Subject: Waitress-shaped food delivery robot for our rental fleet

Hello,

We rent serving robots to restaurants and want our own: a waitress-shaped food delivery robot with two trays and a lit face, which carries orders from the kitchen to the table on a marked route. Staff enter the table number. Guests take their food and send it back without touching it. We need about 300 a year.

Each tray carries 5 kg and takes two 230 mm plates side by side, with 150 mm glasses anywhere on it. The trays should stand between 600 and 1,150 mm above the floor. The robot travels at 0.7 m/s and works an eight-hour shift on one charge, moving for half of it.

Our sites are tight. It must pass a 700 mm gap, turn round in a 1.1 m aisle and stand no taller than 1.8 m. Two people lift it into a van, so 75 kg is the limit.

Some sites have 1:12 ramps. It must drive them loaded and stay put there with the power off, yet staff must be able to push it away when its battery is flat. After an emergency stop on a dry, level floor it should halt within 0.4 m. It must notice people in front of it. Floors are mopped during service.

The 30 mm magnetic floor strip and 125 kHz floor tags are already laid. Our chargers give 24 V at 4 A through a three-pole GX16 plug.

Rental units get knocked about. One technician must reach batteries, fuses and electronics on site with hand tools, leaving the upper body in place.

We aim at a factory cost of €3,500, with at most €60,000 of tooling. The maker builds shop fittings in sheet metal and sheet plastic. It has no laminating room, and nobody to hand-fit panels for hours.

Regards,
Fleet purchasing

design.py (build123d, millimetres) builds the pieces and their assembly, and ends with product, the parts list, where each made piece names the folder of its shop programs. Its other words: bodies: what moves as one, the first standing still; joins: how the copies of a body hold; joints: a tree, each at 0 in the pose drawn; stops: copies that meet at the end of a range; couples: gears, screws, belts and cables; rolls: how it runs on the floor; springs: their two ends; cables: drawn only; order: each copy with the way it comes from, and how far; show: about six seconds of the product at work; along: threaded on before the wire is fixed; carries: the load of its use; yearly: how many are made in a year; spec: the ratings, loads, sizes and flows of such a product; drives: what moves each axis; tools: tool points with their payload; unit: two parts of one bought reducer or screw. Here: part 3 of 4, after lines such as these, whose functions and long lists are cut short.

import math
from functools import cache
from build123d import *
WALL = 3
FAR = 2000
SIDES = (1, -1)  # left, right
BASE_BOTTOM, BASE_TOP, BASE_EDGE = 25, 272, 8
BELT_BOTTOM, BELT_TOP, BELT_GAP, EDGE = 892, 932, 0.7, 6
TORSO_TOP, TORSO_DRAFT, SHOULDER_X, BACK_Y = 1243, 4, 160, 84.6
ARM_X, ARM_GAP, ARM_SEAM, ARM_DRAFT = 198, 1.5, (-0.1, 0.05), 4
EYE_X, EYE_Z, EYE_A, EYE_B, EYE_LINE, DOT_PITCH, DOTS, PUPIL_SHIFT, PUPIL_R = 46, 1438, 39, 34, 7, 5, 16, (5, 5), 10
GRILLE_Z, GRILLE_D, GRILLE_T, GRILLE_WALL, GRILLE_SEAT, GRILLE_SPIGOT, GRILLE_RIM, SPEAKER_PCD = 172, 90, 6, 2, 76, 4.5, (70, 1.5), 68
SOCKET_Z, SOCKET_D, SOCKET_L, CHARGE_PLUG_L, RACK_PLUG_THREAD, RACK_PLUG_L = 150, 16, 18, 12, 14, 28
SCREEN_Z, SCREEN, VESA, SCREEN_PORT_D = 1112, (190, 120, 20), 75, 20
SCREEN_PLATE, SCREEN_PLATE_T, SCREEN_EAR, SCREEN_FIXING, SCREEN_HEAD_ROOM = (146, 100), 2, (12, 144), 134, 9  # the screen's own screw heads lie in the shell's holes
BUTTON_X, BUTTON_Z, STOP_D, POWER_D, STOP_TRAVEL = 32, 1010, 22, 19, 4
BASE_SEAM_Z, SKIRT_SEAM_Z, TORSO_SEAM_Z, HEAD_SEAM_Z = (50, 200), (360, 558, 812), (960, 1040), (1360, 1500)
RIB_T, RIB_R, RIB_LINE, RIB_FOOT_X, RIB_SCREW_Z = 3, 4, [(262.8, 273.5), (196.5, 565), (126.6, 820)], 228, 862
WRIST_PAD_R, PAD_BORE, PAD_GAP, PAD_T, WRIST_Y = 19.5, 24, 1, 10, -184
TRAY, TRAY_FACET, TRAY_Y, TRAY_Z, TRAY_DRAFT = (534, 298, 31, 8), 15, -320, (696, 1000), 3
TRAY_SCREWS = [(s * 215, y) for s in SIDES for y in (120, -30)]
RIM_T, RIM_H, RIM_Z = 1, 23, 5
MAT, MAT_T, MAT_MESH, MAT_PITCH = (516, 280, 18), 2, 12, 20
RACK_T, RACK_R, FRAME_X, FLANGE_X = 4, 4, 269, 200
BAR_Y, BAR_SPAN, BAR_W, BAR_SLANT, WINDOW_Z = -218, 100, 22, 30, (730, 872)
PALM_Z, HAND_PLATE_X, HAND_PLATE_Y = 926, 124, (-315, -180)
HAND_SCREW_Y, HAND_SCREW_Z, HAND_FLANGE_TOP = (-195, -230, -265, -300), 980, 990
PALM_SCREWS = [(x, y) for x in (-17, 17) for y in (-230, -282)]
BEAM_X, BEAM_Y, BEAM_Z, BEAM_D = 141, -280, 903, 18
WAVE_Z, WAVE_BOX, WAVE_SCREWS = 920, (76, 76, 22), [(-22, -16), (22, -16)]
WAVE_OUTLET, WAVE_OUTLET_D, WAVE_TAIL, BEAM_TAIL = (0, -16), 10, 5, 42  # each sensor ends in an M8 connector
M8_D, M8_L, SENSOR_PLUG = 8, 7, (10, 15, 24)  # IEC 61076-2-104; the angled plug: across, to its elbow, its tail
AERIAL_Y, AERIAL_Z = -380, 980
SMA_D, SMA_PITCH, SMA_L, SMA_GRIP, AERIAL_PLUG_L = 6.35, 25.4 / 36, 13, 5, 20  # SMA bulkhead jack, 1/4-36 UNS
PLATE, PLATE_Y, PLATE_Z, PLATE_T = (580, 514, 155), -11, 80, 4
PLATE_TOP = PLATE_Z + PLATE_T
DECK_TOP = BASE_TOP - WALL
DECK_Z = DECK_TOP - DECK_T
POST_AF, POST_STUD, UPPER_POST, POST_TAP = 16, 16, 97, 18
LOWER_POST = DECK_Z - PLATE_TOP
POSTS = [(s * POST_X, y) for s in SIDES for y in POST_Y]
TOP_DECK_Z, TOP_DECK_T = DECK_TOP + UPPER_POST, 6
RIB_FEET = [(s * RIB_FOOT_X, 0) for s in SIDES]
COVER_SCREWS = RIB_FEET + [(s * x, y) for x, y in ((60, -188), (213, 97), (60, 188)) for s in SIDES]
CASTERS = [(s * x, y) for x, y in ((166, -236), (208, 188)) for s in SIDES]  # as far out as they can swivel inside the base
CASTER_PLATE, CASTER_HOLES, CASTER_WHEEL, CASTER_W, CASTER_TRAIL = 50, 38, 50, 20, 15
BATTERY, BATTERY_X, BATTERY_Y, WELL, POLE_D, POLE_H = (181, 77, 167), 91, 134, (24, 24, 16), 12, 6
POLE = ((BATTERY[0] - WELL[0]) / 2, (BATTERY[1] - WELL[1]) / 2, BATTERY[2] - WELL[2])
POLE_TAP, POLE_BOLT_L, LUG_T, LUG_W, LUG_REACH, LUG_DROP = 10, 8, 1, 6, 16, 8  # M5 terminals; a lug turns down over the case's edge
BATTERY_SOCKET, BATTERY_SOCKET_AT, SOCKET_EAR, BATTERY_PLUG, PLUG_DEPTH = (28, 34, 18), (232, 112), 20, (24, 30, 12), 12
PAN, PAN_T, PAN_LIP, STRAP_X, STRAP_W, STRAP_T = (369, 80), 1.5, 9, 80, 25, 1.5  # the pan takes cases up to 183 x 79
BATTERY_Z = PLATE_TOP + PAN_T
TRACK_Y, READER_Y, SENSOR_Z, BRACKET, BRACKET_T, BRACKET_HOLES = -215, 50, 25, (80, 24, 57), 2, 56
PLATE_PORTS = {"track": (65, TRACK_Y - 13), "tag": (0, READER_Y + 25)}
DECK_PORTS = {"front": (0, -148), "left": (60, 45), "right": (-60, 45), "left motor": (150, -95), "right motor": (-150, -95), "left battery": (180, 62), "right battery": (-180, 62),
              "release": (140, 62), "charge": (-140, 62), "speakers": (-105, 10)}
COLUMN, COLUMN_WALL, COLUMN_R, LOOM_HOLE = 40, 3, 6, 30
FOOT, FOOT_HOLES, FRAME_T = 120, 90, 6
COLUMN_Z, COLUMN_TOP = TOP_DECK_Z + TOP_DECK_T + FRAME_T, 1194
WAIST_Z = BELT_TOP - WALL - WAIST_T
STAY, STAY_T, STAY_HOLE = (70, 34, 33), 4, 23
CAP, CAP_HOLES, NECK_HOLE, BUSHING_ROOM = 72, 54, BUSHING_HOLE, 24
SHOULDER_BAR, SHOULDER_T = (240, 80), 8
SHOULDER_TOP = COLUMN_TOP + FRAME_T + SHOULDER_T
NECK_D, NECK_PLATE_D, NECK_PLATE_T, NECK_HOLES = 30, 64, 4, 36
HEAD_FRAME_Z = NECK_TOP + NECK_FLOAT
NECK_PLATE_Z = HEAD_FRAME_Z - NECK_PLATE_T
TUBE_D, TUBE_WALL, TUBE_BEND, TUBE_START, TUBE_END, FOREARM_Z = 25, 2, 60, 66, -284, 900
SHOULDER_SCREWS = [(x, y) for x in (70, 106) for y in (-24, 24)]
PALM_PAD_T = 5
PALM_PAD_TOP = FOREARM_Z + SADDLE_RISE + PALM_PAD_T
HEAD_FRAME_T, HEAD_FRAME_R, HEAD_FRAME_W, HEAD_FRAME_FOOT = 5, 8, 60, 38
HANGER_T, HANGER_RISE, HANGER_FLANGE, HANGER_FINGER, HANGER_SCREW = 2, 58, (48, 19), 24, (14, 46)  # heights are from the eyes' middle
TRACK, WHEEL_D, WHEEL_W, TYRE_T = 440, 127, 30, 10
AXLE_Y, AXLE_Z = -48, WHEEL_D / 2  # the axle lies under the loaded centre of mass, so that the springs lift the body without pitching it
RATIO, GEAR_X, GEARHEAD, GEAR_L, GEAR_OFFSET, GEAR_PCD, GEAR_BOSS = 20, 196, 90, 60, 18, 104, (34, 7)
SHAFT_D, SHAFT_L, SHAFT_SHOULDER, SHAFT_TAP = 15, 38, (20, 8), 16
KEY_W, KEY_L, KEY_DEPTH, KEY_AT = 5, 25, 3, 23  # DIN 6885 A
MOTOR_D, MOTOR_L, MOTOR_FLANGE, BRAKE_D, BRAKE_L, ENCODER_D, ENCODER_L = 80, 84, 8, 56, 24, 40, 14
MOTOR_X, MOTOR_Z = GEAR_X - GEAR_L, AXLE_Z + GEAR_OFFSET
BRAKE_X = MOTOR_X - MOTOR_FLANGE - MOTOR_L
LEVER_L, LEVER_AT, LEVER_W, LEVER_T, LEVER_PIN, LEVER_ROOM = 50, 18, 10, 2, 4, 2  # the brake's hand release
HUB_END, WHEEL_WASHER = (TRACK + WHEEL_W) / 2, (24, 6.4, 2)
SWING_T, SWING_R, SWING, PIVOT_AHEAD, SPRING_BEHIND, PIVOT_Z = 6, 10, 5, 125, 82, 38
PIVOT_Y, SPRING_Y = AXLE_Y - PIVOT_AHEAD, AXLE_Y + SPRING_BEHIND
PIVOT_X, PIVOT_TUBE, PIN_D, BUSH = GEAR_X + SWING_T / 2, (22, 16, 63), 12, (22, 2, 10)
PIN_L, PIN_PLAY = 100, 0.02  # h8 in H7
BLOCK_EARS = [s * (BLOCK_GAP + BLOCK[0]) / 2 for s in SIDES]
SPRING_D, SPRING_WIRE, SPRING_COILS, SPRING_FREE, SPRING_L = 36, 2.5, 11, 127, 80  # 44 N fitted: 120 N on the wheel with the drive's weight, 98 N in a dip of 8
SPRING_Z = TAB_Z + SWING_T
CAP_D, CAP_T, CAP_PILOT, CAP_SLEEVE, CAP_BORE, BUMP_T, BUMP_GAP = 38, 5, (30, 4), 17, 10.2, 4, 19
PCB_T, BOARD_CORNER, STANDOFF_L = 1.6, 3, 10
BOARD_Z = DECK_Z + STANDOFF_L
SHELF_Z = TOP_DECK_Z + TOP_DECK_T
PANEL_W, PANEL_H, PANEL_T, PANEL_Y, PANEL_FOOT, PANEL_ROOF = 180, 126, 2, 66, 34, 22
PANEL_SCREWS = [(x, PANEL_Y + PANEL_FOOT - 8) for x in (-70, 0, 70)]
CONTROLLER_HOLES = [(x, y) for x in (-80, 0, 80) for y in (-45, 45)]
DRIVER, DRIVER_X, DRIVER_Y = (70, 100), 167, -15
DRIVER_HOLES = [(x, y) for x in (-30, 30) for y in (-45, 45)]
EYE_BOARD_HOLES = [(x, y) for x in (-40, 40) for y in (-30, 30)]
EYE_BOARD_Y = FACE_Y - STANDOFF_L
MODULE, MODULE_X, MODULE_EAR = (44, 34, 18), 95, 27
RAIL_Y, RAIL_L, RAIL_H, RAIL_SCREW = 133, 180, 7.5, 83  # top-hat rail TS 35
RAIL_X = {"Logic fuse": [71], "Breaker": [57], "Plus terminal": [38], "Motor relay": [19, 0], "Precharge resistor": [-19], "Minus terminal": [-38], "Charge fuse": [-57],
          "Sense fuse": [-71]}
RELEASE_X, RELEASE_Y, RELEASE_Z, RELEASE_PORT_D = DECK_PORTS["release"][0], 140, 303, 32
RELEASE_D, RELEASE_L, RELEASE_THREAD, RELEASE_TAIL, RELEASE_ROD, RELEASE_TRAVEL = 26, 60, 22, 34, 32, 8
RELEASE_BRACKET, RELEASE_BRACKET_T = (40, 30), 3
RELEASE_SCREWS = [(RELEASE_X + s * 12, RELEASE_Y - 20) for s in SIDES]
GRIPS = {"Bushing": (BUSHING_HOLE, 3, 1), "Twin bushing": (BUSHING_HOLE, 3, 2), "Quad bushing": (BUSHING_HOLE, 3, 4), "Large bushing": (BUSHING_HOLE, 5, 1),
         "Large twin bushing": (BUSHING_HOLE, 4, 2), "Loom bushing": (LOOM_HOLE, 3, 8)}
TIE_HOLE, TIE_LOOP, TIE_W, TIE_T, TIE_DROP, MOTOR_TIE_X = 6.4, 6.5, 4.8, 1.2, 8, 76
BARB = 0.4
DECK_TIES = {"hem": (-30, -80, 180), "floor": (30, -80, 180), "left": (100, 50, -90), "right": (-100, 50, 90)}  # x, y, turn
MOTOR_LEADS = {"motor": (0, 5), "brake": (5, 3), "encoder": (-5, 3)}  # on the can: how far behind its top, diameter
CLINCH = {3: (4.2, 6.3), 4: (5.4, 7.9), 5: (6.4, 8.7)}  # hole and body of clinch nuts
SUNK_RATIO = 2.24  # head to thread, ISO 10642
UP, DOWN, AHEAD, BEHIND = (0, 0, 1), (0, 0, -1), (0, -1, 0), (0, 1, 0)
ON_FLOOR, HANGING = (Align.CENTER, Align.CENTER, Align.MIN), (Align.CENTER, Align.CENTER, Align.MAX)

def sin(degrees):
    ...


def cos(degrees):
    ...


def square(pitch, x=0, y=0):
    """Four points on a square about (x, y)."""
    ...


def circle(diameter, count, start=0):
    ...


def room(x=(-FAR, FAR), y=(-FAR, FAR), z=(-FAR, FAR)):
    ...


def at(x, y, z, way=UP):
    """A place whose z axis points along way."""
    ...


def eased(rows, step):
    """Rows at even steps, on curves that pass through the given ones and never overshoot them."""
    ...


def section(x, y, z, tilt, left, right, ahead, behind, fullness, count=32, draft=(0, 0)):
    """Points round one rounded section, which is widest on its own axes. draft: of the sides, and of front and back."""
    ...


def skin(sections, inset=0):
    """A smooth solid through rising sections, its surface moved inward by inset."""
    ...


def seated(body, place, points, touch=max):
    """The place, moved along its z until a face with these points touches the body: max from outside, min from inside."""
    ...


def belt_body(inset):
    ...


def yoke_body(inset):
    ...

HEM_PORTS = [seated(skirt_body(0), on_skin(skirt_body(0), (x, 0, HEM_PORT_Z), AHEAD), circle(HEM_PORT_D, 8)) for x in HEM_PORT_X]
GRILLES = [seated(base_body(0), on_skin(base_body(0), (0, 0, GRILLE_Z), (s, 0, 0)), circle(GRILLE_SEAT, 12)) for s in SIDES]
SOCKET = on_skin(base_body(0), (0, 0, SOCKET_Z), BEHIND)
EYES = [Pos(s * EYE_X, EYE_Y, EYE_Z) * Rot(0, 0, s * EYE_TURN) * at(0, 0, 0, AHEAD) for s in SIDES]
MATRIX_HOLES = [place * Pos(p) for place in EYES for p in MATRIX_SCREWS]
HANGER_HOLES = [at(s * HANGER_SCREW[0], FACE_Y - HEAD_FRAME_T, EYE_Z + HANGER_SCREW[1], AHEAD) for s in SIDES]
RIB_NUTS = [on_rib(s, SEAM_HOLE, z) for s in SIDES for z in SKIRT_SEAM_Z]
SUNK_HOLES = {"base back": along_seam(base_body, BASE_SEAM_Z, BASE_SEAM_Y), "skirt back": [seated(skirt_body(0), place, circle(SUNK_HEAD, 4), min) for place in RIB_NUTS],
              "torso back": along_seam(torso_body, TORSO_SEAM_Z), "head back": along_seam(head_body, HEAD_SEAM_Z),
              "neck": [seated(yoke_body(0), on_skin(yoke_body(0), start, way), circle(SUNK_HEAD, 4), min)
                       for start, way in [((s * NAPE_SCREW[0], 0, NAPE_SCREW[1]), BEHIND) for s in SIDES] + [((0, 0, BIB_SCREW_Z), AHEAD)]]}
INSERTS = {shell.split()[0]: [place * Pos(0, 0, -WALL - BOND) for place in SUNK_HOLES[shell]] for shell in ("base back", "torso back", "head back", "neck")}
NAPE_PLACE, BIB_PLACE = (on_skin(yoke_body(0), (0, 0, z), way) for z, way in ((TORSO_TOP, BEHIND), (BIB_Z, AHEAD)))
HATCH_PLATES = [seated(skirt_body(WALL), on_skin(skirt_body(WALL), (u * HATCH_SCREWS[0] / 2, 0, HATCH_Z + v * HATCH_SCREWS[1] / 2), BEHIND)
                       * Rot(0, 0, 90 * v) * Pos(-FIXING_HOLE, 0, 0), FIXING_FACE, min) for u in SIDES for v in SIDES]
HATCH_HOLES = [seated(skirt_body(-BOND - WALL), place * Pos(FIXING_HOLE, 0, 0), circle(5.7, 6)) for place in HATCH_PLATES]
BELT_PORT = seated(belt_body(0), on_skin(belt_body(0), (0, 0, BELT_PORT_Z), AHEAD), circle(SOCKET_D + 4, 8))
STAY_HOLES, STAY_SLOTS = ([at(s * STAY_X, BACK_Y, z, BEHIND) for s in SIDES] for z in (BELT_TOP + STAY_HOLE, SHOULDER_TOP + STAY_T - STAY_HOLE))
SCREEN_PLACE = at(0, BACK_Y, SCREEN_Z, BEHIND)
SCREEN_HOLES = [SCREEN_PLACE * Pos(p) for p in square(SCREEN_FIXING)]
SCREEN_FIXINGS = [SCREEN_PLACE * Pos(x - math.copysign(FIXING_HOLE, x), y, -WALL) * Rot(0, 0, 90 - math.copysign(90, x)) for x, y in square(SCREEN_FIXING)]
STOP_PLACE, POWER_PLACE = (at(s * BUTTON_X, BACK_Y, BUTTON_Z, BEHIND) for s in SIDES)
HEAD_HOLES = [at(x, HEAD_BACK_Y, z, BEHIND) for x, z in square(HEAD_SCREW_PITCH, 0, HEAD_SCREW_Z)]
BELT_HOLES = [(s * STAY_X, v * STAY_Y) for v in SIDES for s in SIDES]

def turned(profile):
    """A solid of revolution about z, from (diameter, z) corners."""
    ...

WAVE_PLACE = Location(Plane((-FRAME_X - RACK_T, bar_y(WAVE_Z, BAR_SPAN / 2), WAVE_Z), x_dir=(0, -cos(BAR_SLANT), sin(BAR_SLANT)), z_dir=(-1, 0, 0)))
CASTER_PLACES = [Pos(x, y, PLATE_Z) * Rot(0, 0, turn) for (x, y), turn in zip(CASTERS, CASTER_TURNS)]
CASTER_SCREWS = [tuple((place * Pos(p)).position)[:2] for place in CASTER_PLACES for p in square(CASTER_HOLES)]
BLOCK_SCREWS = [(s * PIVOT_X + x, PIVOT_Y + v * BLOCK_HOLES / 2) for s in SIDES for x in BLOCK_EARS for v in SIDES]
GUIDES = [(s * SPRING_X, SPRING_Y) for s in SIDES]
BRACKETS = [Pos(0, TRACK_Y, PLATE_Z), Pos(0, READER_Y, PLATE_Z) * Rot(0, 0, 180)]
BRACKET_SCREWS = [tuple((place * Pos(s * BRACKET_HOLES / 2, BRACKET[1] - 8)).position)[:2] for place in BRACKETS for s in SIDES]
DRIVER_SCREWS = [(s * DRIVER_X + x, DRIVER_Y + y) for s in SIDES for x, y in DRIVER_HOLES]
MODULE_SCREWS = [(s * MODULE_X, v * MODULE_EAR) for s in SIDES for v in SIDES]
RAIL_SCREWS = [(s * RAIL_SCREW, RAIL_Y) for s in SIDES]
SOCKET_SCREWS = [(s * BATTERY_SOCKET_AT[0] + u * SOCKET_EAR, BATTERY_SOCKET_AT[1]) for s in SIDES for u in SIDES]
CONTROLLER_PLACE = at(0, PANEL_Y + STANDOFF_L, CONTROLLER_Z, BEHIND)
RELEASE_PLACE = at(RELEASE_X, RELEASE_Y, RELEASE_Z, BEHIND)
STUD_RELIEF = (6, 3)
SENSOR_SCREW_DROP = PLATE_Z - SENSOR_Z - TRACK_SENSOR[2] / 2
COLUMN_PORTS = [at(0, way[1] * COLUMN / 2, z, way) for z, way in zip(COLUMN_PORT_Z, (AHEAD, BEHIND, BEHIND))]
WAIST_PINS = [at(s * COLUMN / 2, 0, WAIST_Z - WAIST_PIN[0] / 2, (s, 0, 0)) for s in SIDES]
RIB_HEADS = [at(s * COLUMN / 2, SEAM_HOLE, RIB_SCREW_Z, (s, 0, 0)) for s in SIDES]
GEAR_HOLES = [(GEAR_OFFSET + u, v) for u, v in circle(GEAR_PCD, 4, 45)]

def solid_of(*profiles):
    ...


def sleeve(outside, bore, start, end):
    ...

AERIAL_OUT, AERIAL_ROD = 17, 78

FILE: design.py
def make_deck_tie():  # its split peg stands in the deck, above z = 0, and its barbs spring out over it; the leads run along y
    peg, foot = TIE_HOLE - 0.2, TIE_LOOP / 2 + TIE_T / 2 - TIE_DROP
    with BuildPart() as part:
        add(turned([(0, TOP_DECK_T + 3), (peg - 1, TOP_DECK_T + 3), (TIE_HOLE + 2 * BARB, TOP_DECK_T), (peg, TOP_DECK_T), (peg, 0), (2 * TIE_HOLE, 0), (TIE_HOLE, foot), (0, foot)]))
        add(room(x=(-1.5, 1.5), z=(0, FAR)), mode=Mode.SUBTRACT)
        add(at(0, 0, -TIE_DROP, BEHIND) * turned(sleeve(TIE_LOOP + 2 * TIE_T, TIE_LOOP, -TIE_W / 2, TIE_W / 2)))
    return part.part


def make_motor_tie():
    """Round the motor's can and the three leads that lie on it."""
    radius, thick = MOTOR_D / 2, MOTOR_LEADS["motor"][1]
    side = [(radius + thick, thick / 2), (radius * cos(30), radius * sin(30))]
    with BuildPart() as part:
        with BuildSketch(mode=Mode.PRIVATE) as held:
            Circle(radius)
            Polygon(*side, *[(u, -v) for u, v in side[::-1]], align=None)
        with BuildSketch():
            add(held.sketch)
            offset(amount=TIE_T)
            with Locations((radius + thick + TIE_T, 0)):
                Rectangle(TIE_W, TIE_W)
            add(held.sketch, mode=Mode.SUBTRACT)
        extrude(amount=TIE_W / 2, both=True)
    return part.part


def make_scarf():
    """A neckerchief as tied: band, knot and three tails that lie on the bodice, drawn solid"""
    tails = [  # rows of x, y, z, half width, half thickness, from the tip up
        [(-55, -153, 1056, 2, 2), (-42, -154, 1085, 15, 3), (-24, -155, 1116, 35, 4), (-17, -152, 1140, 39, 5), (-8, -128, 1182, 31, 6), (2, -99, 1225, 21, 6), (12, -72, 1266, 9, 6)],
        [(27, -136, 1163, 2, 2), (36, -121, 1186, 12, 3), (41, -103, 1213, 16, 4), (33, -85, 1242, 13, 5), (17, -70, 1268, 6, 4)],
        [(-102, -124, 1160, 2, 2), (-78, -118, 1186, 15, 3), (-56, -104, 1210, 30, 3), (-22, -87, 1238, 20, 4), (7, -70, 1268, 6, 4)]]
    with BuildPart() as part:
        with BuildSketch(Plane.XZ):
            with Locations((59, 0)):
                Ellipse(7, 9)
        band = revolve(axis=Axis.Z, mode=Mode.PRIVATE)
        add(Pos(0, 0, 1284) * Rot(4, 0, 0) * band)
        with Locations((13, -69, 1272)):
            Sphere(14)
        for rows in tails:
            add(skin([section(x, y, z, 0, half, half, thick, thick, 2, 12) for x, y, z, half, thick in eased(rows, 14)]))
        add(yoke_body(0) & room(z=(TORSO_TOP, FAR)), mode=Mode.SUBTRACT)
    return part.part


def make_dish():
    return solid_of([(0, 0), (130, 0), (180, 14), (256, 24), (256, 27), (178, 18), (128, 4), (0, 4)])


def make_bottle():
    with BuildPart() as part:
        with BuildSketch(Plane.XZ):
            with BuildLine():
                Spline((26, 0), (27, 25), (24, 55), (27, 95), (23, 130), (14, 165), (12, 192))
                Polyline((12, 192), (14, 193), (14, 200), (0, 200), (0, 0), (26, 0))
            make_face()
        revolve(axis=Axis.Z)
    return part.part


# ---------------------------------------------------------------- standard parts
HEADS = {"ISO4762": {3: (5.5, 3), 4: (7, 4), 5: (8.5, 5), 6: (10, 6), 8: (13, 8)}, "ISO7380": {3: (5.7, 1.65), 4: (7.6, 2.2), 5: (9.5, 2.75)}, "TAPPING": {2.9: (5.5, 2.4)}}
KEYS = {"ISO4762": {3: 2.5, 4: 3, 5: 4, 6: 5, 8: 6}, "ISO7380": {3: 2, 4: 2.5, 5: 3}, "ISO10642": {3: 2, 4: 2.5}}


def make_screw(name):
    standard, size = name.split()
    diameter, length = map(float, size.lstrip("M").split("x"))
    with BuildPart() as part:
        Cylinder(diameter / 2, length, align=HANGING)
        if standard in HEADS:
            across, high = HEADS[standard][diameter]
            crown = 0.9 if standard == "ISO4762" else 0.55
            add(turned([(0, 0), (across, 0), (across, high * (0.9 if standard == "ISO4762" else 0.3)), (across * crown, high), (0, high)]))
        if standard == "ISO10642":
            high = 0
            Cone(diameter / 2, SUNK_RATIO * diameter / 2, (SUNK_RATIO - 1) * diameter / 2, align=HANGING)
        if standard in KEYS:
            with BuildSketch(Plane.XY.offset(high)):
                RegularPolygon(KEYS[standard][diameter] / 2, 6, major_radius=False)
            extrude(amount=-high / 2 or -1, mode=Mode.SUBTRACT)
    return part.part


def make_nut(thread, across, high):
    with BuildPart() as part:
        with BuildSketch():
            RegularPolygon(across / 2, 6, major_radius=False)
            Circle(thread / 2, mode=Mode.SUBTRACT)
        extrude(amount=high)
    return part.part


def make_clinch_nut(thread):
    (shank, body), high = CLINCH[thread], min(thread / 2, 2)
    return solid_of([(thread, -0.9), (shank, -0.9), (shank, 0), (body, 0), (body, high), (thread, high)])


def make_ring(outside, bore, length):
    return solid_of(sleeve(outside, bore, 0, length))


# ---------------------------------------------------------------- where each copy stands
def on_axle(x, up=0, across=0, way=1):
    """The left and the right place at x along the axle, pointing out (1) or in (-1)."""
    return [at(s * x, AXLE_Y + s * across, AXLE_Z + up, (s * way, 0, 0)) for s in SIDES]


def on_drive(x, points, way=1):
    return [on_axle(x, u, v, way)[k] for k in (0, 1) for u, v in points]


def level(points, z, way=UP):
    return [at(x, y, z, way) for x, y in points]


def inside(place, depth=WALL):
    """Facing inward, on the far side of a wall."""
    return place * Pos(0, 0, -depth) * Rot(180, 0, 0)


HERE = [Location()]
STRIPS = ["Left base strip", "Right base strip", "Left torso strip", "Right torso strip", "Head strip"]
HANDED = [Rot(0, 0, 90 - 90 * s) for s in SIDES]
PALMS = [(s * ARM_X + x, y) for s in SIDES for x, y in PALM_SCREWS]
TRAYS = [Pos(0, TRAY_Y, z) for z in TRAY_Z]
MAT_TOP = WALL + MAT_T
BEAMS = [at(s * BEAM_X, BEAM_Y, BEAM_Z, AHEAD) for s in SIDES]
AERIAL = at(FRAME_X + RACK_T, AERIAL_Y, AERIAL_Z, (1, 0, 0))
EYE_PLACE = at(0, EYE_BOARD_Y, EYE_Z, AHEAD)
FLOOR_SENSORS = [place * Pos(0, 0, -SENSOR_SCREW_DROP) for place in BRACKETS]
BRAKES = [place * Rot(0, 0, -90 * s) for place, s in zip(on_axle(BRAKE_X, GEAR_OFFSET), SIDES)]  # both levers point back
BATTERIES = [Pos(s * BATTERY_X, BATTERY_Y, BATTERY_Z) for s in SIDES]
# From plus on the left to minus on the right; the outer lugs turn to the side, the inner ones to the back
POLES = [place * Pos(u * POLE[0], *POLE[1:]) * Rot(0, 0, 90 - 45 * (s + u)) for place, s in zip(BATTERIES, SIDES) for u in SIDES]
BATTERY_SOCKETS = [Pos(s * BATTERY_SOCKET_AT[0], BATTERY_SOCKET_AT[1], PLATE_TOP) for s in SIDES]
SENSOR_PLUGS = [inside(place, BEAM_TAIL) * turn for place, turn in zip(BEAMS, HANDED[::-1])] + [inside(WAVE_PLACE * Pos(WAVE_OUTLET), WAVE_TAIL) * Rot(0, 0, 180 + BAR_SLANT)]
AERIAL_PLUG = inside(AERIAL, SMA_L - SMA_GRIP)
TIES = {name: Pos(x, y, TOP_DECK_Z) * Rot(0, 0, turn) for name, (x, y, turn) in DECK_TIES.items()}
PORTS = {**{name: at(x, y, PLATE_TOP) for name, (x, y) in PLATE_PORTS.items()}, **{name: at(x, y, DECK_TOP) for name, (x, y) in DECK_PORTS.items()}, "loom": at(0, 0, TOP_DECK_Z, DOWN),
         **dict(zip(("rack", "buttons", "screen"), COLUMN_PORTS)), "cap": at(0, 0, COLUMN_TOP + FRAME_T), "head": at(0, 0, HEAD_FRAME_Z + HEAD_FRAME_T)}
BUSHED = {"Bushing": ["track", "tag", "screen", "cap", "head"], "Twin bushing": ["front", "left", "right", "buttons"], "Quad bushing": ["charge", "speakers", "rack"],
          "Large bushing": ["left motor", "right motor"], "Large twin bushing": ["left battery", "right battery", "release"], "Loom bushing": ["loom"]}
DRIVERS = [Pos(s * DRIVER_X, DRIVER_Y, BOARD_Z) for s in SIDES]
BOARD_HOLES = [place * Pos(p) for places, points in ((DRIVERS, DRIVER_HOLES), ([CONTROLLER_PLACE], CONTROLLER_HOLES), ([EYE_PLACE], EYE_BOARD_HOLES)) for place in places for p in points]

PLACES = {
    "Bottom plate": [Pos(0, 0, PLATE_Z)],
    "Caster plate": CASTER_PLACES,
    "Caster fork": level(CASTERS, PLATE_Z),
    "Caster wheel": [at(x, y + CASTER_TRAIL, CASTER_WHEEL / 2, (1, 0, 0)) for x, y in CASTERS],
    "Caster screw": level(CASTER_SCREWS, PLATE_Z - 2, DOWN),
    "Caster nut": level(CASTER_SCREWS, PLATE_TOP),
    "Sensor bracket": BRACKETS,
    "Bracket screw": level(BRACKET_SCREWS, PLATE_Z - BRACKET_T, DOWN),
    "Track sensor": FLOOR_SENSORS[:1],
    "Tag reader": FLOOR_SENSORS[1:],
    "Sensor screw": [place * at(s * BRACKET_HOLES / 4, BRACKET_T, 0, BEHIND) for place in FLOOR_SENSORS for s in SIDES],
    "Left swing arm": [Pos(GEAR_X, AXLE_Y, AXLE_Z)],
    "Right swing arm": [Pos(-GEAR_X, AXLE_Y, AXLE_Z)],
    "Pivot tube": [at(s * (PIVOT_X - PIVOT_TUBE[2] / 2), PIVOT_Y, PIVOT_Z, (s, 0, 0)) for s in SIDES],
    "Pivot bush": [at(s * PIVOT_X + u * PIVOT_TUBE[2] / 2, PIVOT_Y, PIVOT_Z, (u, 0, 0)) for s in SIDES for u in SIDES],
    "Pivot block": [at(s * PIVOT_X, PIVOT_Y, PLATE_Z, DOWN) for s in SIDES],
    "Block screw": level(BLOCK_SCREWS, PLATE_TOP),
    "Pivot pin": [at(s * (PIVOT_X - PIN_L / 2), PIVOT_Y, PIVOT_Z, (s, 0, 0)) for s in SIDES],
    "Pin set screw": [at(s * PIVOT_X + x, PIVOT_Y, PIVOT_Z - (PIN_D - PIN_PLAY) / 2 - 8, DOWN) for s in SIDES for x in BLOCK_EARS],
    "Key": [Pos(s * (GEAR_X + KEY_AT), AXLE_Y, AXLE_Z + SHAFT_D / 2 - KEY_DEPTH) * Rot(0, 0, 90) for s in SIDES],
    "Wheel hub": on_axle(TRACK / 2),
    "Tyre": on_axle(TRACK / 2),
    "Wheel washer": on_axle(HUB_END),

    "Wheel screw": on_axle(HUB_END + WHEEL_WASHER[2]),
    "Gearhead": on_axle(GEAR_X),
    "Gear shaft": on_axle(GEAR_X),
    "Motor": on_axle(MOTOR_X, GEAR_OFFSET),
    "Armature": on_axle(MOTOR_X, GEAR_OFFSET),
    "Motor brake": BRAKES,
    "Brake lever": [place * Pos(0, 0, -LEVER_AT) for place in BRAKES],
    "Motor tie": on_axle(MOTOR_TIE_X, GEAR_OFFSET),
    "Encoder": on_axle(BRAKE_X - BRAKE_L, GEAR_OFFSET),
    "Motor screw": on_drive(MOTOR_X - MOTOR_FLANGE, GEAR_HOLES, -1),
    "Spring guide": level(GUIDES, PLATE_TOP),
    "Guide screw": level(GUIDES, PLATE_Z, DOWN),
    "Droop buffer": level(GUIDES, PLATE_TOP),
    "Drive spring": level(GUIDES, SPRING_Z),
    "Bump washer": level(GUIDES, SPRING_Z + BUMP_GAP),
    "Spring cap": level(GUIDES, SPRING_Z + SPRING_L),
    "Cap screw": level(GUIDES, SPRING_Z + SPRING_L + CAP_T),
    "Battery pan": [Pos(0, BATTERY_Y, PLATE_TOP)],
    "Battery": BATTERIES,
    "Battery strap": [Pos(s * STRAP_X, BATTERY_Y) for s in SIDES],
    "Pole lug": POLES,
    "Pole bolt": [place * Pos(0, 0, POLE_H + LUG_T) for place in POLES],
    "Pole boot": POLES,
    "Main fuse": POLES[::2],
    "Battery socket": BATTERY_SOCKETS,
    "Battery plug": BATTERY_SOCKETS,
    "Socket screw": level(SOCKET_SCREWS, PLATE_TOP + 2),
    "Lower post": level(POSTS, PLATE_TOP),
    "Post screw": level(POSTS, PLATE_Z, DOWN) + level(POSTS, TOP_DECK_Z + TOP_DECK_T),
    "Middle deck": [Pos(0, 0, DECK_Z)],
    "Deck nut": level(COVER_SCREWS + RAIL_SCREWS + RELEASE_SCREWS, DECK_Z, DOWN),
    "Upper post": level(POSTS, DECK_TOP),
    "Top deck": [Pos(0, 0, TOP_DECK_Z)],
    **{kind: [PORTS[name] for name in names] for kind, names in BUSHED.items()},
    "Deck tie": list(TIES.values()),
    "Release bracket": HERE,
    "Release screw": level(RELEASE_SCREWS, DECK_TOP + RELEASE_BRACKET_T),
    "Brake release": [RELEASE_PLACE],
    "Release knob": [RELEASE_PLACE],
    "Release nut": [inside(RELEASE_PLACE, RELEASE_BRACKET_T)],
    "Controller panel": HERE,
    "Panel screw": level(PANEL_SCREWS, SHELF_Z + PANEL_T),
    "Standoff": [place * Pos(0, 0, -STANDOFF_L) for place in BOARD_HOLES],
    "Controller board": [CONTROLLER_PLACE],
    "Driver board": DRIVERS,
    "Eye board": [EYE_PLACE],
    "Board screw": [place * Pos(0, 0, PCB_T) for place in BOARD_HOLES],
    "Radio module": [Pos(MODULE_X, 0, SHELF_Z) * Rot(0, 0, 90)],
    "Voice module": [Pos(-MODULE_X, 0, SHELF_Z) * Rot(0, 0, 90)],
    "Module screw": level(MODULE_SCREWS, SHELF_Z + 2),
    "Rail": [Pos(0, RAIL_Y, DECK_TOP)],
    "Rail screw": level(RAIL_SCREWS, DECK_TOP + 1),
    **{name: [Pos(x, RAIL_Y, DECK_TOP + RAIL_H) for x in xs] for name, xs in RAIL_X.items()},
    "Base cover": HERE,
    "Base back": HERE,
    "Cover screw": level(COVER_SCREWS[len(RIB_FEET):], BASE_TOP),
    "Speaker grille": GRILLES,
    "Speaker": [place * Pos(0, 0, -GRILLE_SPIGOT) for place in GRILLES],
    "Speaker screw": [inside(place * Pos(p), GRILLE_SPIGOT + 1.5) for place in GRILLES for p in circle(SPEAKER_PCD, 4, 45)],
    "Charge socket": [SOCKET],
    "Charge plug": [SOCKET * Pos(0, 0, -SOCKET_L)],
    "Rack socket": [BELT_PORT],
    "Rack plug": [BELT_PORT],
    "Socket nut": [inside(SOCKET, WALL + 0.05), inside(seated(belt_body(WALL), BELT_PORT, circle(SOCKET_D + 6, 6), min), 0)],
    "Column foot": [Pos(0, 0, COLUMN_Z - FRAME_T)],
    "Column": [Pos(0, 0, COLUMN_Z)],
    "Waist pin": [place * Pos(0, 0, -COLUMN_WALL - 1) for place in WAIST_PINS],
    "Waist plate": [Pos(0, 0, WAIST_Z)],
    "Column cap": [Pos(0, 0, COLUMN_TOP)],
    "Foot screw": level(square(FOOT_HOLES), COLUMN_Z),
    "Skirt front": HERE,
    "Skirt back": HERE,
    "Hem sensor": HEM_PORTS,
    "Fixing plate": HATCH_PLATES + SCREEN_FIXINGS,
    **dict.fromkeys(STRIPS, HERE),
    "Nape strip": [NAPE_PLACE],
    "Bib strip": [BIB_PLACE],
    "Insert": [place for places in INSERTS.values() for place in places],
    "Skirt rib": HANDED,
    "Rib nut": [inside(place, RIB_T) for place in RIB_NUTS],
    "Rib foot screw": level(RIB_FEET, BASE_TOP + RIB_T),
    "Rib head screw": [place * Pos(0, 0, RIB_T) for place in RIB_HEADS],
    "Seam screw": [place for places in SUNK_HOLES.values() for place in places],
    "Service cover": HERE,
    "Hatch screw": HATCH_HOLES,
    "Belt": HERE,
    "Belt screw": level(BELT_HOLES[2:], BELT_TOP),
    "Back stay": [Pos(0, BACK_Y - WALL, BELT_TOP), Pos(0, BACK_Y - WALL, SHOULDER_TOP + STAY_T) * Rot(0, 180, 0)],
    "Stay screw": level(BELT_HOLES[:2], BELT_TOP + STAY_T) + level(BELT_HOLES[:2], SHOULDER_TOP + STAY_T),
    "Shoulder bar": [Pos(0, 0, SHOULDER_TOP - SHOULDER_T)],
    "Neck tube": [Pos(0, 0, SHOULDER_TOP)],
    "Neck plate": [Pos(0, 0, NECK_PLATE_Z)],
    "Shoulder screw": level(square(CAP_HOLES), SHOULDER_TOP) + level([(s * x, y) for s in SIDES for x, y in SHOULDER_SCREWS], SHOULDER_TOP + FRAME_T),
    "Left arm tube": HERE,
    "Right arm tube": HERE,
    "Shoulder flange": [Pos(0, 0, SHOULDER_TOP) * turn for turn in HANDED],
    "Palm pad": [Pos(s * ARM_X, 0, PALM_PAD_TOP - PALM_PAD_T) for s in SIDES],
    "Torso front": HERE,
    "Torso back": HERE,
    "Slot washer": STAY_SLOTS,
    "Shell screw": STAY_HOLES + [place * Pos(0, 0, 1) for place in STAY_SLOTS] + HEAD_HOLES,
    "Screen plate": [SCREEN_PLACE],
    "Plate screw": [place * Pos(0, 0, SCREEN_PLATE_T) for place in SCREEN_HOLES],
    "Screen": [SCREEN_PLACE * Pos(0, 0, SCREEN_PLATE_T)],
    "Display": [SCREEN_PLACE * Pos(0, 0, SCREEN_PLATE_T + SCREEN[2] - 3)],
    "Screen screw": [inside(SCREEN_PLACE * Pos(p), 0) for p in square(VESA)],
    "Stop button": [STOP_PLACE],
    "Stop head": [STOP_PLACE],
    "Stop nut": [inside(STOP_PLACE)],
    "Power button": [POWER_PLACE],
    "Power nut": [inside(POWER_PLACE)],
    "Left arm outer": [Pos(ARM_X, 0, 0)],
    "Left arm inner": [Pos(ARM_X, 0, 0)],
    "Right arm outer": [Pos(-ARM_X, 0, 0)],
    "Right arm inner": [Pos(-ARM_X, 0, 0)],
    "Left arm strip": [Pos(ARM_X, 0, 0)],
    "Right arm strip": [Pos(-ARM_X, 0, 0)],
    "Forearm strip": [Pos(s * ARM_X, 0, 0) for s in SIDES],
    "Wrist pad": [at(s * ARM_X, WRIST_Y, FOREARM_Z, BEHIND) * turn for s in SIDES for turn in HANDED[::s]],
    "Palm sleeve": level(PALMS, PALM_PAD_TOP),
    "Palm screw": level(PALMS, PALM_Z + RACK_T),
    "Left hand plate": HERE,
    "Right hand plate": HERE,
    "Beam sensor": BEAMS,
    "Beam nut": [inside(place, RACK_T) for place in BEAMS],
    "Left side frame": HERE,
    "Right side frame": HERE,
    "Frame screw": [at(s * (FRAME_X - RACK_T), y, HAND_SCREW_Z, (-s, 0, 0)) for s in SIDES for y in HAND_SCREW_Y],
    "Wave sensor": [WAVE_PLACE],
    "Wave ring": [WAVE_PLACE * Pos(0, 0, WAVE_BOX[2])],
    "Wave screw": [inside(WAVE_PLACE * Pos(p), RACK_T) for p in WAVE_SCREWS],
    "Aerial": [AERIAL],
    "Aerial tip": [AERIAL * at(-AERIAL_ROD, 0, AERIAL_OUT, (-1, 0, 0))],
    "Aerial nut": [inside(AERIAL, RACK_T)],
    "Aerial plug": [AERIAL_PLUG],
    "Sensor plug": SENSOR_PLUGS,
    "Tray": TRAYS,
    "Tray rim": [place * Pos(0, 0, RIM_Z) * turn for place in TRAYS for turn in HANDED],
    "Tray mat": [place * Pos(0, 0, WALL) for place in TRAYS],
    "Tray sleeve": [place * Pos(p) for place in TRAYS for p in TRAY_SCREWS],
    "Tray screw": [place * Pos(x, y, MAT_TOP) for place in TRAYS for x, y in TRAY_SCREWS],
    "Neck": HERE,
    "Head frame": HERE,
    "Neck screw": level(square(NECK_HOLES), HEAD_FRAME_Z + HEAD_FRAME_T),
    "Head back": HERE,
    "Head front": HERE,
    "Visor": HERE,
    "Face mask": HERE,
    "Eye hanger": HERE,
    "Hanger screw": [place * Pos(0, 0, HANGER_T) for place in HANGER_HOLES],
    "Eye matrix": EYES,
    "Eye rings": EYES,
    "Pupil": [place * Pos(PUPIL_SHIFT) for place in EYES],
    "Matrix screw": MATRIX_HOLES,
    "Scarf": HERE,
    "Dish": [TRAYS[1] * Pos(0, -5, MAT_TOP)],
    "Green bottle": [TRAYS[0] * Pos(-58, 40, MAT_TOP)],
    "Brown bottle": [TRAYS[0] * Pos(0, 10, MAT_TOP)],
    "Orange bottle": [TRAYS[0] * Pos(58, 30, MAT_TOP)],
}

# The screws of casters, drives and chassis are set with medium thread locker. It cracks ABS, so those of rack, arms, neck and shells have a dry nylon patch instead
SCREWS = {
    "Caster screw": "ISO7380 M5x8", "Bracket screw": "ISO7380 M4x6", "Sensor screw": "ISO7380 M4x8", "Block screw": "ISO4762 M6x16", "Pin set screw": "ISO4026 M5x8",
    "Wheel screw": "ISO4762 M6x16", "Motor screw": "ISO4762 M6x75", "Panel screw": "ISO7380 M4x8", "Rib foot screw": "ISO7380 M4x12", "Rib head screw": "ISO7380 M4x8",
    "Guide screw": "ISO4762 M6x12", "Cap screw": "ISO4762 M6x16", "Matrix screw": "ISO7380 M3x10", "Post screw": "ISO4762 M8x16", "Board screw": "ISO7380 M3x6",
    "Module screw": "ISO7380 M3x6", "Rail screw": "ISO7380 M4x6", "Cover screw": "ISO7380 M4x8", "Speaker screw": "TAPPING 2.9x9.5", "Foot screw": "ISO4762 M6x12",
    "Hatch screw": "ISO7380 M3x10", "Belt screw": "ISO7380 M4x8", "Stay screw": "ISO7380 M4x12", "Shoulder screw": "ISO4762 M6x16", "Shell screw": "ISO7380 M4x8",
    "Screen screw": "ISO7380 M4x8", "Palm screw": "ISO7380 M5x25", "Frame screw": "ISO7380 M4x8", "Wave screw": "ISO7380 M4x10", "Tray screw": "ISO10642 M4x10", "Neck screw": "ISO7380 M4x10",
    "Seam screw": "ISO10642 M3x8", "Hanger screw": "ISO7380 M4x8", "Release screw": "ISO7380 M4x10", "Socket screw": "ISO7380 M3x6", "Plate screw": "ISO7380 M3x10",
}


def placed(name, piece=None):
    piece = make_screw(SCREWS[name]) if piece is None else piece
    return [place * piece for place in PLACES[name]]


# ---------------------------------------------------------------- product: pieces
RED, WHITE, BLACK, STEEL, BRIGHT = "#b5101f paint", "#f8f8f8 paint", "black plastic", "mild steel S235", "polished stainless steel"
MADE = {
    ("ABS", WHITE): ["Base cover", "Base back", "Neck", "Head front", "Head back", "Left arm outer", "Left arm inner", "Right arm outer", "Right arm inner"],
    ("ABS", RED): ["Skirt front", "Skirt back", "Service cover", "Torso front", "Torso back"],
    ("ABS", BLACK): ["Belt", "Tray", "Face mask"],
    ("PETG", "white plastic"): STRIPS + ["Nape strip", "Bib strip", "Left arm strip", "Right arm strip", "Forearm strip"],
    ("acrylic", "#070c14 clear"): ["Visor"],
    ("foam", "dark grey foam"): ["Wrist pad"],
    ("silicone", "#38383a rubber"): ["Tray mat"],
    ("stainless steel 304", BRIGHT): ["Tray rim", "Left side frame", "Right side frame", "Left hand plate", "Right hand plate"],
    ("stainless steel 303", "stainless steel"): ["Tray sleeve"],
    (STEEL, "dark grey paint"): ["Bottom plate", "Middle deck", "Top deck", "Battery pan", "Column", "Column foot", "Waist plate", "Column cap", "Neck tube",
                                 "Neck plate", "Back stay", "Pivot tube", "Eye hanger", "Release bracket"],
    ("structural steel S355", "dark grey paint"): ["Shoulder bar", "Left arm tube", "Right arm tube", "Shoulder flange", "Palm pad", "Left swing arm", "Right swing arm"],
    (STEEL, "zinc steel"): ["Fixing plate"],
    ("free-cutting steel 11SMnPb30", "zinc steel"): ["Lower post", "Upper post", "Spring guide"],
    ("spring steel", "blackened steel"): ["Drive spring"],
    ("aluminium 6061-T6", "aluminium"): ["Pivot block", "Palm sleeve", "Spring cap"],
    ("aluminium 5052-H32", "aluminium"): ["Sensor bracket", "Head frame", "Controller panel", "Skirt rib", "Screen plate"],
    ("FR4", "green plastic"): ["Controller board", "Driver board", "Eye board"],
}
GEAR_MOTOR = "gearbox 20:1, 90 mm, 450 N overhung load, with DC motor 24 V 60 W 3000 rpm, spring-applied brake 0.15 N m with hand release, and encoder"
RELEASE = "pull control, quarter turn to lock, with two Bowden cables and a switch, 1 NC, 24 V 3 A"
EYE_MATRIX = "RGB LED matrix 16 x 16, pitch 5, serial input, 5 V 1 W"
CASTER, WHEEL = "swivel plate castor 50 x 20, crowned soft tread, 80 high, 50 kg", "drive wheel 127 x 30, polyurethane on aluminium, bore 15 with keyway"
HMI, STOP = "7 inch touch screen 12 V 3 W, RS-232, VESA 75", "emergency stop switch 22 mm, latching, 1 NC, 24 V 3 A"
WAVE, ANTENNA = "no-touch infrared switch 12 V 0.5 W with light ring, NPN, M8 connector", "2.4 GHz swivel aerial with SMA bulkhead jack"


def thread(d, pitch, start, end, male=False):
    return {"male": male, "d": d, "pitch": pitch, "from": start, "to": end}


def unit(name, finish, material, grams, *threads):
    return {"bought": name, "finish": finish, "material": material, "grams": grams, **({"threads": list(threads)} if threads else {})}


def panel_nut(d, high, grams):
    return unit(f"panel nut M{d} x 1", "nickel", "brass", grams, thread(d, 1, [0, 0, 0], [0, 0, high]))


SENSOR_THREADS = [thread(4, 0.7, [s * BRACKET_HOLES / 4, 0, 0], [s * BRACKET_HOLES / 4, -8, 0]) for s in SIDES]
PIECES = {
    **{name: {"folder": name.lower().replace(" ", "_"), "material": material, "finish": finish} for (material, finish), names in MADE.items() for name in names},
    **{name: {"bought": size} for name, size in SCREWS.items()},
    **{name: {"bought": SCREWS[name], "finish": "stainless steel"} for name in ("Tray screw", "Palm screw", "Frame screw", "Wave screw", "Seam screw")},
    "Pivot pin": unit("parallel pin ISO 2338, 12 h8 x 100", "steel", "steel", 88),
    "Insert": {"bought": "INSERT M3x4"},
    "Rib nut": {"bought": "CLINCH M3"},
    "Caster nut": {"bought": "CLINCH M5"},
    "Deck nut": {"bought": "CLINCH M4"},
    "Standoff": {"bought": "STANDOFF M3x10"},
    "Gearhead": unit(GEAR_MOTOR, "aluminium", "aluminium", 1000),
    "Gear shaft": unit(GEAR_MOTOR, "steel", "steel", 200, thread(6, 1, [0, 0, SHAFT_L], [0, 0, SHAFT_L - SHAFT_TAP])),
    "Motor": unit(GEAR_MOTOR, "black paint", "steel", 1150),
    "Armature": unit(GEAR_MOTOR, "copper", "steel", 550),
    "Motor brake": unit(GEAR_MOTOR, "zinc steel", "steel", 300),
    "Brake lever": unit(GEAR_MOTOR, "zinc steel", "steel", 20),
    "Encoder": unit(GEAR_MOTOR, BLACK, "ABS", 30),
    "Brake release": unit(RELEASE, BLACK, "PA6", 90, thread(RELEASE_THREAD, 1, [0, 0, 0], [0, 0, -12], True)),
    "Release knob": unit(RELEASE, "yellow plastic", "PA6", 20),
    "Release nut": panel_nut(RELEASE_THREAD, 4, 9),
    "Wheel hub": unit(WHEEL, "aluminium", "aluminium", 320),
    "Tyre": unit(WHEEL, "#d8762a rubber", "rubber", 130),
    "Key": unit("parallel key DIN 6885 A 5 x 5 x 25", "steel", "steel", 5),
    "Wheel washer": unit("shaft end washer 6.4 x 24 x 2", "zinc steel", "steel", 7),
    "Slot washer": unit("large washer ISO 7093, 4.3 x 12 x 1", "zinc steel", "steel", 1),
    "Waist pin": unit("spring pin ISO 8752 4 x 10", "steel", "steel", 0.6),
    "Pivot bush": unit("flanged plain bush 12 x 16 x 10", "bronze", "sintered bronze", 10),
    "Droop buffer": unit("rubber buffer ring 10 x 22 x 8", "black rubber", "rubber", 3),
    "Bump washer": unit("rubber washer 10 x 17 x 4", "black rubber", "rubber", 1),
    "Caster plate": unit(CASTER, "zinc steel", "steel", 90),
    "Caster fork": unit(CASTER, "zinc steel", "steel", 90),
    "Caster wheel": unit(CASTER, "grey rubber", "TPU", 60),
    "Battery": unit("sealed lead-acid battery 12 V 22 Ah, M5 brass terminals", "#26282b plastic", "ABS", 6300,
                    *[thread(5, 0.8, *[[s * POLE[0], POLE[1], POLE[2] + POLE_H - depth] for depth in (0, POLE_TAP)]) for s in SIDES]),
    "Battery strap": unit("polyester webbing strap 25 wide with plastic cam buckle", "black fabric", "fabric", 30),
    "Pole lug": unit("crimp ring lug M5, 90 degrees, 2.5 mm2", "tin", "copper", 3),
    "Pole bolt": unit("battery terminal bolt M5 x 10 with captive spring and plain washers", "zinc steel", "steel", 4, thread(5, 0.8, [0, 0, 0], [0, 0, -POLE_BOLT_L], True)),
    "Pole boot": unit("battery terminal boot, angled", "black rubber", "rubber", 4),
    "Battery plug": unit("keyed latching battery plug, 2 shrouded female poles, 40 A", "yellow plastic", "PA6", 12),
    "Battery socket": unit("keyed latching battery socket, 2 shrouded poles, 40 A, screw-down", "yellow plastic", "PA6", 18),
    "Eye matrix": unit(EYE_MATRIX, "#08090b plastic", "FR4", 50),
    "Eye rings": unit(EYE_MATRIX, "#ffb030 plastic", "PC", 1),
    "Pupil": unit(EYE_MATRIX, "#d0a0f0 plastic", "PC", 1),
    "Speaker grille": unit("loudspeaker grille 90 mm", BLACK, "ABS", 20),
    "Track sensor": unit("magnetic track sensor 12 V 1 W, RS-232", "blue plastic", "ABS", 160, *SENSOR_THREADS),
    "Tag reader": unit("RFID tag reader 125 kHz 12 V 1 W, RS-232", "grey plastic", "ABS", 90, *SENSOR_THREADS),
    "Hem sensor": unit("ultrasonic sensor 5 V 0.1 W", BLACK, "ABS", 12),
    "Beam sensor": unit("photoelectric sensor M18 12 V 0.25 W, NPN, M8 connector", BLACK, "ABS", 25, thread(BEAM_D, 1, [0, 0, 0], [0, 0, -36], True),
                        thread(M8_D, 1, [0, 0, -BEAM_TAIL], [0, 0, -BEAM_TAIL - M8_L], True)),
    "Beam nut": panel_nut(BEAM_D, 4, 7),
    "Wave sensor": unit(WAVE, BLACK, "ABS", 85, *[thread(4, 0.7, [x, y, 0], [x, y, 8]) for x, y in WAVE_SCREWS],
                        thread(M8_D, 1, [*WAVE_OUTLET, -WAVE_TAIL], [*WAVE_OUTLET, -WAVE_TAIL - M8_L], True)),
    "Wave ring": unit(WAVE, "#3a8cff plastic", "PC", 1),
    "Aerial": unit(ANTENNA, "#d5d7da plastic", "ABS", 16, thread(SMA_D, SMA_PITCH, [0, 0, 0], [0, 0, -SMA_L], True)),
    "Aerial tip": unit(ANTENNA, BLACK, "ABS", 2),
    "Aerial nut": unit("SMA panel nut 1/4-36", "nickel", "brass", 0.5, thread(SMA_D, SMA_PITCH, [0, 0, 0], [0, 0, 2])),
    "Aerial plug": unit("sealed SMA plug, crimped on its lead", "nickel", "brass", 4, thread(SMA_D, SMA_PITCH, [0, 0, 0], [0, 0, SMA_GRIP + 0.5])),
    "Sensor plug": unit("angled screw-lock plug M8, keyed, 3 poles, IP67, moulded on its lead", BLACK, "PA6", 5, thread(M8_D, 1, [0, 0, 0], [0, 0, M8_L + 0.5])),
    "Speaker": unit("loudspeaker 8 ohm 5 W", "#303030 paint", "steel", 130),
    "Screen": unit(HMI, BLACK, "ABS", 420, *[thread(4, 0.7, [x, y, 0], [x, y, 8]) for x, y in square(VESA)]),
    "Display": unit(HMI, "#2438b0 gloss plastic", "PC", 60),
    "Stop button": unit(STOP, "yellow plastic", "PA6", 30, thread(STOP_D, 1, [0, 0, 0], [0, 0, -16], True)),
    "Stop head": unit(STOP, "red plastic", "PA6", 12),
    "Stop nut": panel_nut(STOP_D, 4, 9),
    "Power button": unit("momentary push switch 19 mm, lit, 24 V 5 A", "stainless steel", "stainless steel", 22, thread(POWER_D, 1, [0, 0, 0], [0, 0, -16], True)),
    "Power nut": panel_nut(POWER_D, 3, 4),
    "Charge socket": unit("charging socket GX16, 3 female poles, 7 A", "nickel", "zinc", 12, thread(SOCKET_D, 1, [0, 0, 0], [0, 0, -12], True)),
    "Charge plug": unit("keyed latching plug, 3 poles, 7 A", "white plastic", "PA6", 3),
    "Rack socket": unit("sealed panel socket M16, keyed, 9 poles and 1 coaxial, IP67", BLACK, "PA6", 10, thread(SOCKET_D, 1, [0, 0, 0], [0, 0, -12], True),
                        thread(RACK_PLUG_THREAD, 1, [0, 0, 2], [0, 0, 10], True)),
    "Rack plug": unit("sealed screw-lock plug, keyed, 9 poles and 1 coaxial, potted on its leads", BLACK, "PA6", 12, thread(RACK_PLUG_THREAD, 1, [0, 0, 2], [0, 0, 10.5])),
    "Socket nut": panel_nut(SOCKET_D, 3, 3),
    "Radio module": unit("2.4 GHz radio module 5 V 0.5 W, 3.3 V serial", "aluminium", "aluminium", 40),
    "Voice module": unit("voice module with amplifier 12 V 10 W, 3.3 V serial", BLACK, "ABS", 35),
    "Rail": unit(f"top-hat rail TS 35 x 7.5, {RAIL_L} long", "zinc steel", "steel", 62),
    "Main fuse": unit("sealed in-line holder with blade fuse 25 A", "red plastic", "PA6", 15),
    "Breaker": unit("DC circuit breaker 20 A, rail clip", "white plastic", "PA6", 110),
    "Plus terminal": unit("distribution terminal block 32 A, rail clip", "red plastic", "PA6", 45),
    "Minus terminal": unit("distribution terminal block 32 A, rail clip, blue", "blue plastic", "PA6", 45),
    "Motor relay": unit("power relay 30 A DC, 1 NO, coil 24 V 0.9 W, rail clip", "dark grey plastic", "PA6", 80),
    "Precharge resistor": unit("wire-wound resistor 22 ohm with thermal fuse, rail clip", "aluminium", "aluminium", 50),
    "Charge fuse": unit("fuse holder with fuse 5 A, rail clip", "light grey plastic", "PA6", 60),
    "Logic fuse": unit("fuse terminal with fuse 4 A, rail clip", "light grey plastic", "PA6", 20),
    "Sense fuse": unit("fuse terminal with fuse 0.25 A, rail clip", "light grey plastic", "PA6", 20),
    **{kind: unit(f"split strain-relief grommet, hole {hole}, clamps {count} x cable {d}", "black rubber", "rubber", hole / 5) for kind, (hole, d, count) in GRIPS.items()},
    "Deck tie": unit(f"push-mount cable tie {TIE_W} wide, hole {TIE_HOLE}", "white plastic", "PA6", 1),
    "Motor tie": unit(f"cable tie {TIE_W} x 300, heat-stabilised", "white plastic", "PA6", 2),
    "Scarf": unit("polyester neckerchief 500 x 500", "#232c4e fabric", "fabric", 25),
    "Dish": {**unit("china dinner plate 256", "white plastic", "ceramic", 560), "prop": True},
    **{f"{colour} bottle": {**unit("drink bottle 200 ml", finish, "glass", 400), "prop": True} for colour, finish in (("Green", "#17963f plastic"), ("Brown", "#4a140c plastic"), ("Orange", "#f7a812 plastic"))},
}
PIECES["Lower post"]["threads"] = [thread(8, 1.25, [0, 0, z], [0, 0, z + way * POST_TAP]) for z, way in ((0, 1), (LOWER_POST, -1))]
PIECES["Upper post"]["threads"] = [thread(8, 1.25, [0, 0, -STUD_RELIEF[1]], [0, 0, -POST_STUD], True), thread(8, 1.25, [0, 0, UPPER_POST], [0, 0, UPPER_POST - POST_TAP])]


def copies(name, *numbers):
    return [f"{name}-{k}" for k in numbers or range(1, len(PLACES[name]) + 1)]


def share(name, side):
    """The numbers of a piece's copies on the left (0) or right (1)."""
    half = len(PLACES[name]) // 2
    return range(side * half + 1, side * half + half + 1)


def among(name, places):
    """The numbers of the copies that stand at these places."""
    return [k for k, place in enumerate(PLACES[name], 1) if any(place is other for other in places)]


def sided(side, *names):
    return [copy for name in names for copy in copies(name, *share(name, side))]


def each(name, partners, how):
    """A join for each copy of a piece, with one partner or its own."""
    partners = [partners] * len(PLACES[name]) if isinstance(partners, str) else partners
    return [[copy, partner, how] for copy, partner in zip(copies(name), partners)]


def bushing_at(port):
    """The kind and the number of the bushing in a port."""
    return next((kind, names.index(port) + 1) for kind, names in BUSHED.items() if port in names)


def twice(names):
    return [name for name in names for _ in range(2)]


# ---------------------------------------------------------------- product: bodies and joins
HANDS = ("left", "right")
SWING_ARMS, ARM_TUBES = ["Left swing arm-1", "Right swing arm-1"], ["Left arm tube-1", "Right arm tube-1"]
ARM_SHELLS = [f"{hand} arm {half}-1" for hand in ("Left", "Right") for half in ("outer", "inner")]
ARM_STRIPS = ["Left arm strip-1", "Right arm strip-1"]
RAIL_UNITS = [copy for name in RAIL_X for copy in copies(name)]
PORTS_OF = {"Bottom plate-1": PLATE_PORTS, "Middle deck-1": DECK_PORTS, "Top deck-1": ["loom"], "Column-1": ["rack", "buttons", "screen"], "Column cap-1": ["cap"], "Head frame-1": ["head"]}
BODIES = {"frame": ["Bottom plate-1"], "stop head": ["Stop head-1"], "release knob": ["Release knob-1"]}
for k, hand in enumerate(HANDS):
    BODIES[f"{hand} swing arm"] = [SWING_ARMS[k]] + sided(k, "Pivot tube", "Pivot bush", "Gearhead", "Motor", "Motor brake", "Encoder", "Motor screw", "Motor tie")
    BODIES[f"{hand} brake lever"] = sided(k, "Brake lever")
    BODIES[f"{hand} wheel"] = sided(k, "Gear shaft", "Key", "Wheel hub", "Tyre", "Wheel washer", "Wheel screw")
    BODIES[f"{hand} rotor"] = sided(k, "Armature")
for k in range(1, len(CASTERS) + 1):
    BODIES[f"caster fork {k}"], BODIES[f"caster wheel {k}"] = copies("Caster fork", k), copies("Caster wheel", k)

JOINS = [
    # MIG fillet welds
    ["Battery pan-1", "Bottom plate-1", "weld"],
    *each("Pivot tube", SWING_ARMS, "weld"), *each("Shoulder flange", ARM_TUBES, "weld"), *each("Palm pad", ARM_TUBES, "weld"),
    *[[name, "Column-1", "weld"] for name in ("Column foot-1", "Waist plate-1", "Column cap-1")], ["Neck tube-1", "Shoulder bar-1", "weld"], ["Neck plate-1", "Neck tube-1", "weld"],
    # Pressed or clipped in
    *each("Pivot bush", twice(copies("Pivot tube")), "press"), *each("Waist pin", "Column-1", "press"), *each("Rib nut", [rib for rib in copies("Skirt rib") for _ in SKIRT_SEAM_Z], "press"),
    *each("Insert", twice([f"{name}-1" for name in STRIPS + ["Head strip", "Nape strip", "Bib strip"]]), "press"),
    *each("Pole boot", twice(copies("Battery")), "press"), *each("Battery plug", copies("Battery socket"), "snap"), ["Charge plug-1", "Charge socket-1", "press"],
    *each("Standoff", ["Middle deck-1"] * len(DRIVER_SCREWS) + ["Controller panel-1"] * len(CONTROLLER_HOLES) + ["Head frame-1"] * len(EYE_BOARD_HOLES), "press"),
    *[[*copies(*bushing_at(port)), wall, "press"] for wall, ports in PORTS_OF.items() for port in ports],
    *each("Deck tie", "Top deck-1", "snap"), *each("Caster nut", "Bottom plate-1", "press"), *each("Deck nut", "Middle deck-1", "press"),
    *[[copy, "Rail-1", "clamp"] for copy in RAIL_UNITS],
    *each("Battery strap", copies("Battery"), "tie"), *each("Battery strap", "Bottom plate-1", "tie"), *each("Motor tie", copies("Motor"), "tie"),
    # Foam tape
    *each("Main fuse", copies("Battery"), "glue"),
    # Silicone sealant, which a knife frees again
    *each("Hem sensor", "Skirt front-1", "glue"),
    # Contact adhesive
    *each("Droop buffer", "Bottom plate-1", "glue"), *each("Bump washer", copies("Spring cap"), "glue"),
    *each("Wrist pad", twice(copies("Forearm strip")), "glue"), *each("Wrist pad", twice(ARM_TUBES), "glue"),
    # Gap-filling methacrylate; strips and ribs are screwed to the back shell, which places them while they bond to the front one
    *each("Fixing plate", ["Skirt back-1"] * len(HATCH_PLATES) + ["Torso back-1"] * len(SCREEN_FIXINGS), "glue"), *each("Skirt rib", "Skirt front-1", "glue"),
    *[[f"{strip}-1", shell, "glue"] for strip, shell in zip(STRIPS, twice(["Base cover-1", "Torso front-1", "Head front-1"]))],
    ["Nape strip-1", "Torso back-1", "glue"], ["Bib strip-1", "Torso front-1", "glue"], *[[strip, tube, "glue"] for strip, tube in zip(ARM_STRIPS, ARM_TUBES)], *each("Forearm strip", ARM_TUBES, "glue"),
    *[[strip, shell, "glue"] for strips in (ARM_STRIPS, copies("Forearm strip")) for strip, shell in zip(twice(strips), ARM_SHELLS)],
    [*ARM_SHELLS[:2], "glue"], [*ARM_SHELLS[2:], "glue"], ["Face mask-1", "Head front-1", "glue"], ["Visor-1", "Face mask-1", "glue"],
    *each("Speaker grille", "Base cover-1", "glue"), *each("Tray rim", twice(copies("Tray")), "glue"),
    # Loose, for washing and serving
    *each("Tray mat", copies("Tray"), "rests"), ["Dish-1", "Tray mat-2", "rests"], *[[f"{colour} bottle-1", "Tray mat-1", "rests"] for colour in ("Green", "Brown", "Orange")],
]

# Stop button and brake release latch by their own catches. The springing's range is the wheel's travel between its rubber stops: downward it drops into a dip in the floor.
JOINTS = [{"name": "stop", "type": "slide", "on": "frame", "moves": "stop head", "at": [BUTTON_X, BACK_Y, BUTTON_Z], "axis": AHEAD, "range": [0, STOP_TRAVEL], "holds_by": ["Stop button-1", "Stop head-1"]},
          {"name": "release", "type": "slide", "on": "frame", "moves": "release knob", "at": [RELEASE_X, RELEASE_Y + RELEASE_L, RELEASE_Z], "axis": BEHIND, "range": [0, RELEASE_TRAVEL],
           "holds_by": ["Brake release-1", "Release knob-1"]}]
LEVER_RATIO = math.degrees(1 / LEVER_L)
for hand, s in zip(HANDS, SIDES):
    JOINTS += [{"name": f"{hand} springing", "type": "hinge", "on": "frame", "moves": f"{hand} swing arm", "at": [s * PIVOT_X, PIVOT_Y, PIVOT_Z], "axis": [1, 0, 0], "range": [-SWING, SWING]},
               {"name": f"{hand} wheel", "type": "hinge", "on": f"{hand} swing arm", "moves": f"{hand} wheel", "at": [s * TRACK / 2, AXLE_Y, AXLE_Z], "axis": [1, 0, 0]},
               {"name": f"{hand} rotor", "type": "hinge", "on": f"{hand} swing arm", "moves": f"{hand} rotor", "at": [s * MOTOR_X, AXLE_Y, MOTOR_Z], "axis": [1, 0, 0]},
               {"name": f"{hand} brake lever", "type": "hinge", "on": f"{hand} swing arm", "moves": f"{hand} brake lever", "at": [s * (BRAKE_X - LEVER_AT), AXLE_Y, MOTOR_Z],
                "axis": [0, 0, -s], "range": [0, RELEASE_TRAVEL * LEVER_RATIO]}]
for k, (x, y) in enumerate(CASTERS, 1):
    JOINTS += [{"name": f"caster swivel {k}", "type": "hinge", "on": "frame", "moves": f"caster fork {k}", "at": [x, y, PLATE_Z - 9], "axis": UP},
               {"name": f"caster wheel {k}", "type": "hinge", "on": f"caster fork {k}", "moves": f"caster wheel {k}", "at": [x, y + CASTER_TRAIL, CASTER_WHEEL / 2], "axis": [1, 0, 0]}]


# ---------------------------------------------------------------- product: order of assembly
def put(names, way=UP, travel=60):
    return [{"put": names.split(", ") if isinstance(names, str) else names, "from": way, "travel": travel}]


def axial(name, *numbers, way=1, travel=30):
    """Copies that come in along their own axes."""
    steps = {}
    for copy in copies(name, *numbers):
        axis = Plane(PLACES[name][int(copy.rpartition("-")[2]) - 1]).z_dir * way
        steps.setdefault(tuple(round(v, 4) for v in axis), []).append(copy)
    return [{"put": names, "from": axis, "travel": travel} for axis, names in steps.items()]


def group(name, steps, way=UP, travel=60):
    """Built aside, then fitted as one."""
    return [{"group": name, "steps": steps}, *put(["@" + name], way, travel)]


def bushings(*walls):
    return [step for wall in walls for port in PORTS_OF[wall] for step in axial(*bushing_at(port))]


def strip_steps(name, inserts, way):
    """A seam strip gets its inserts, then goes into its shell."""
    return group(name.lower(), put(f"{name}-1") + axial("Insert", *among("Insert", inserts)), way, 40)


def side_strips(shell):
    return [step for k, s in enumerate(SIDES) for step in strip_steps(f"{HANDS[k].title()} {shell} strip", INSERTS[shell][2 * k:2 * k + 2], (-s, 0, 0))]


def seam_screws(shell):
    return axial("Seam screw", *among("Seam screw", SUNK_HOLES[shell]))


def caster_screws(k):
    """The rearmost screw of a caster lies over its wheel, which is swivelled aside for the driver."""
    *free, hidden = sorted(range(4 * k + 1, 4 * k + 5), key=lambda number: CASTER_SCREWS[number - 1][1])
    return [*axial("Caster screw", *free, travel=PLATE_Z), {"put": copies("Caster screw", hidden), "path": [[0, 0, -10], [SIDES[k % 2] * CASTER_W, 0, 0], [0, 0, -PLATE_Z]]}]
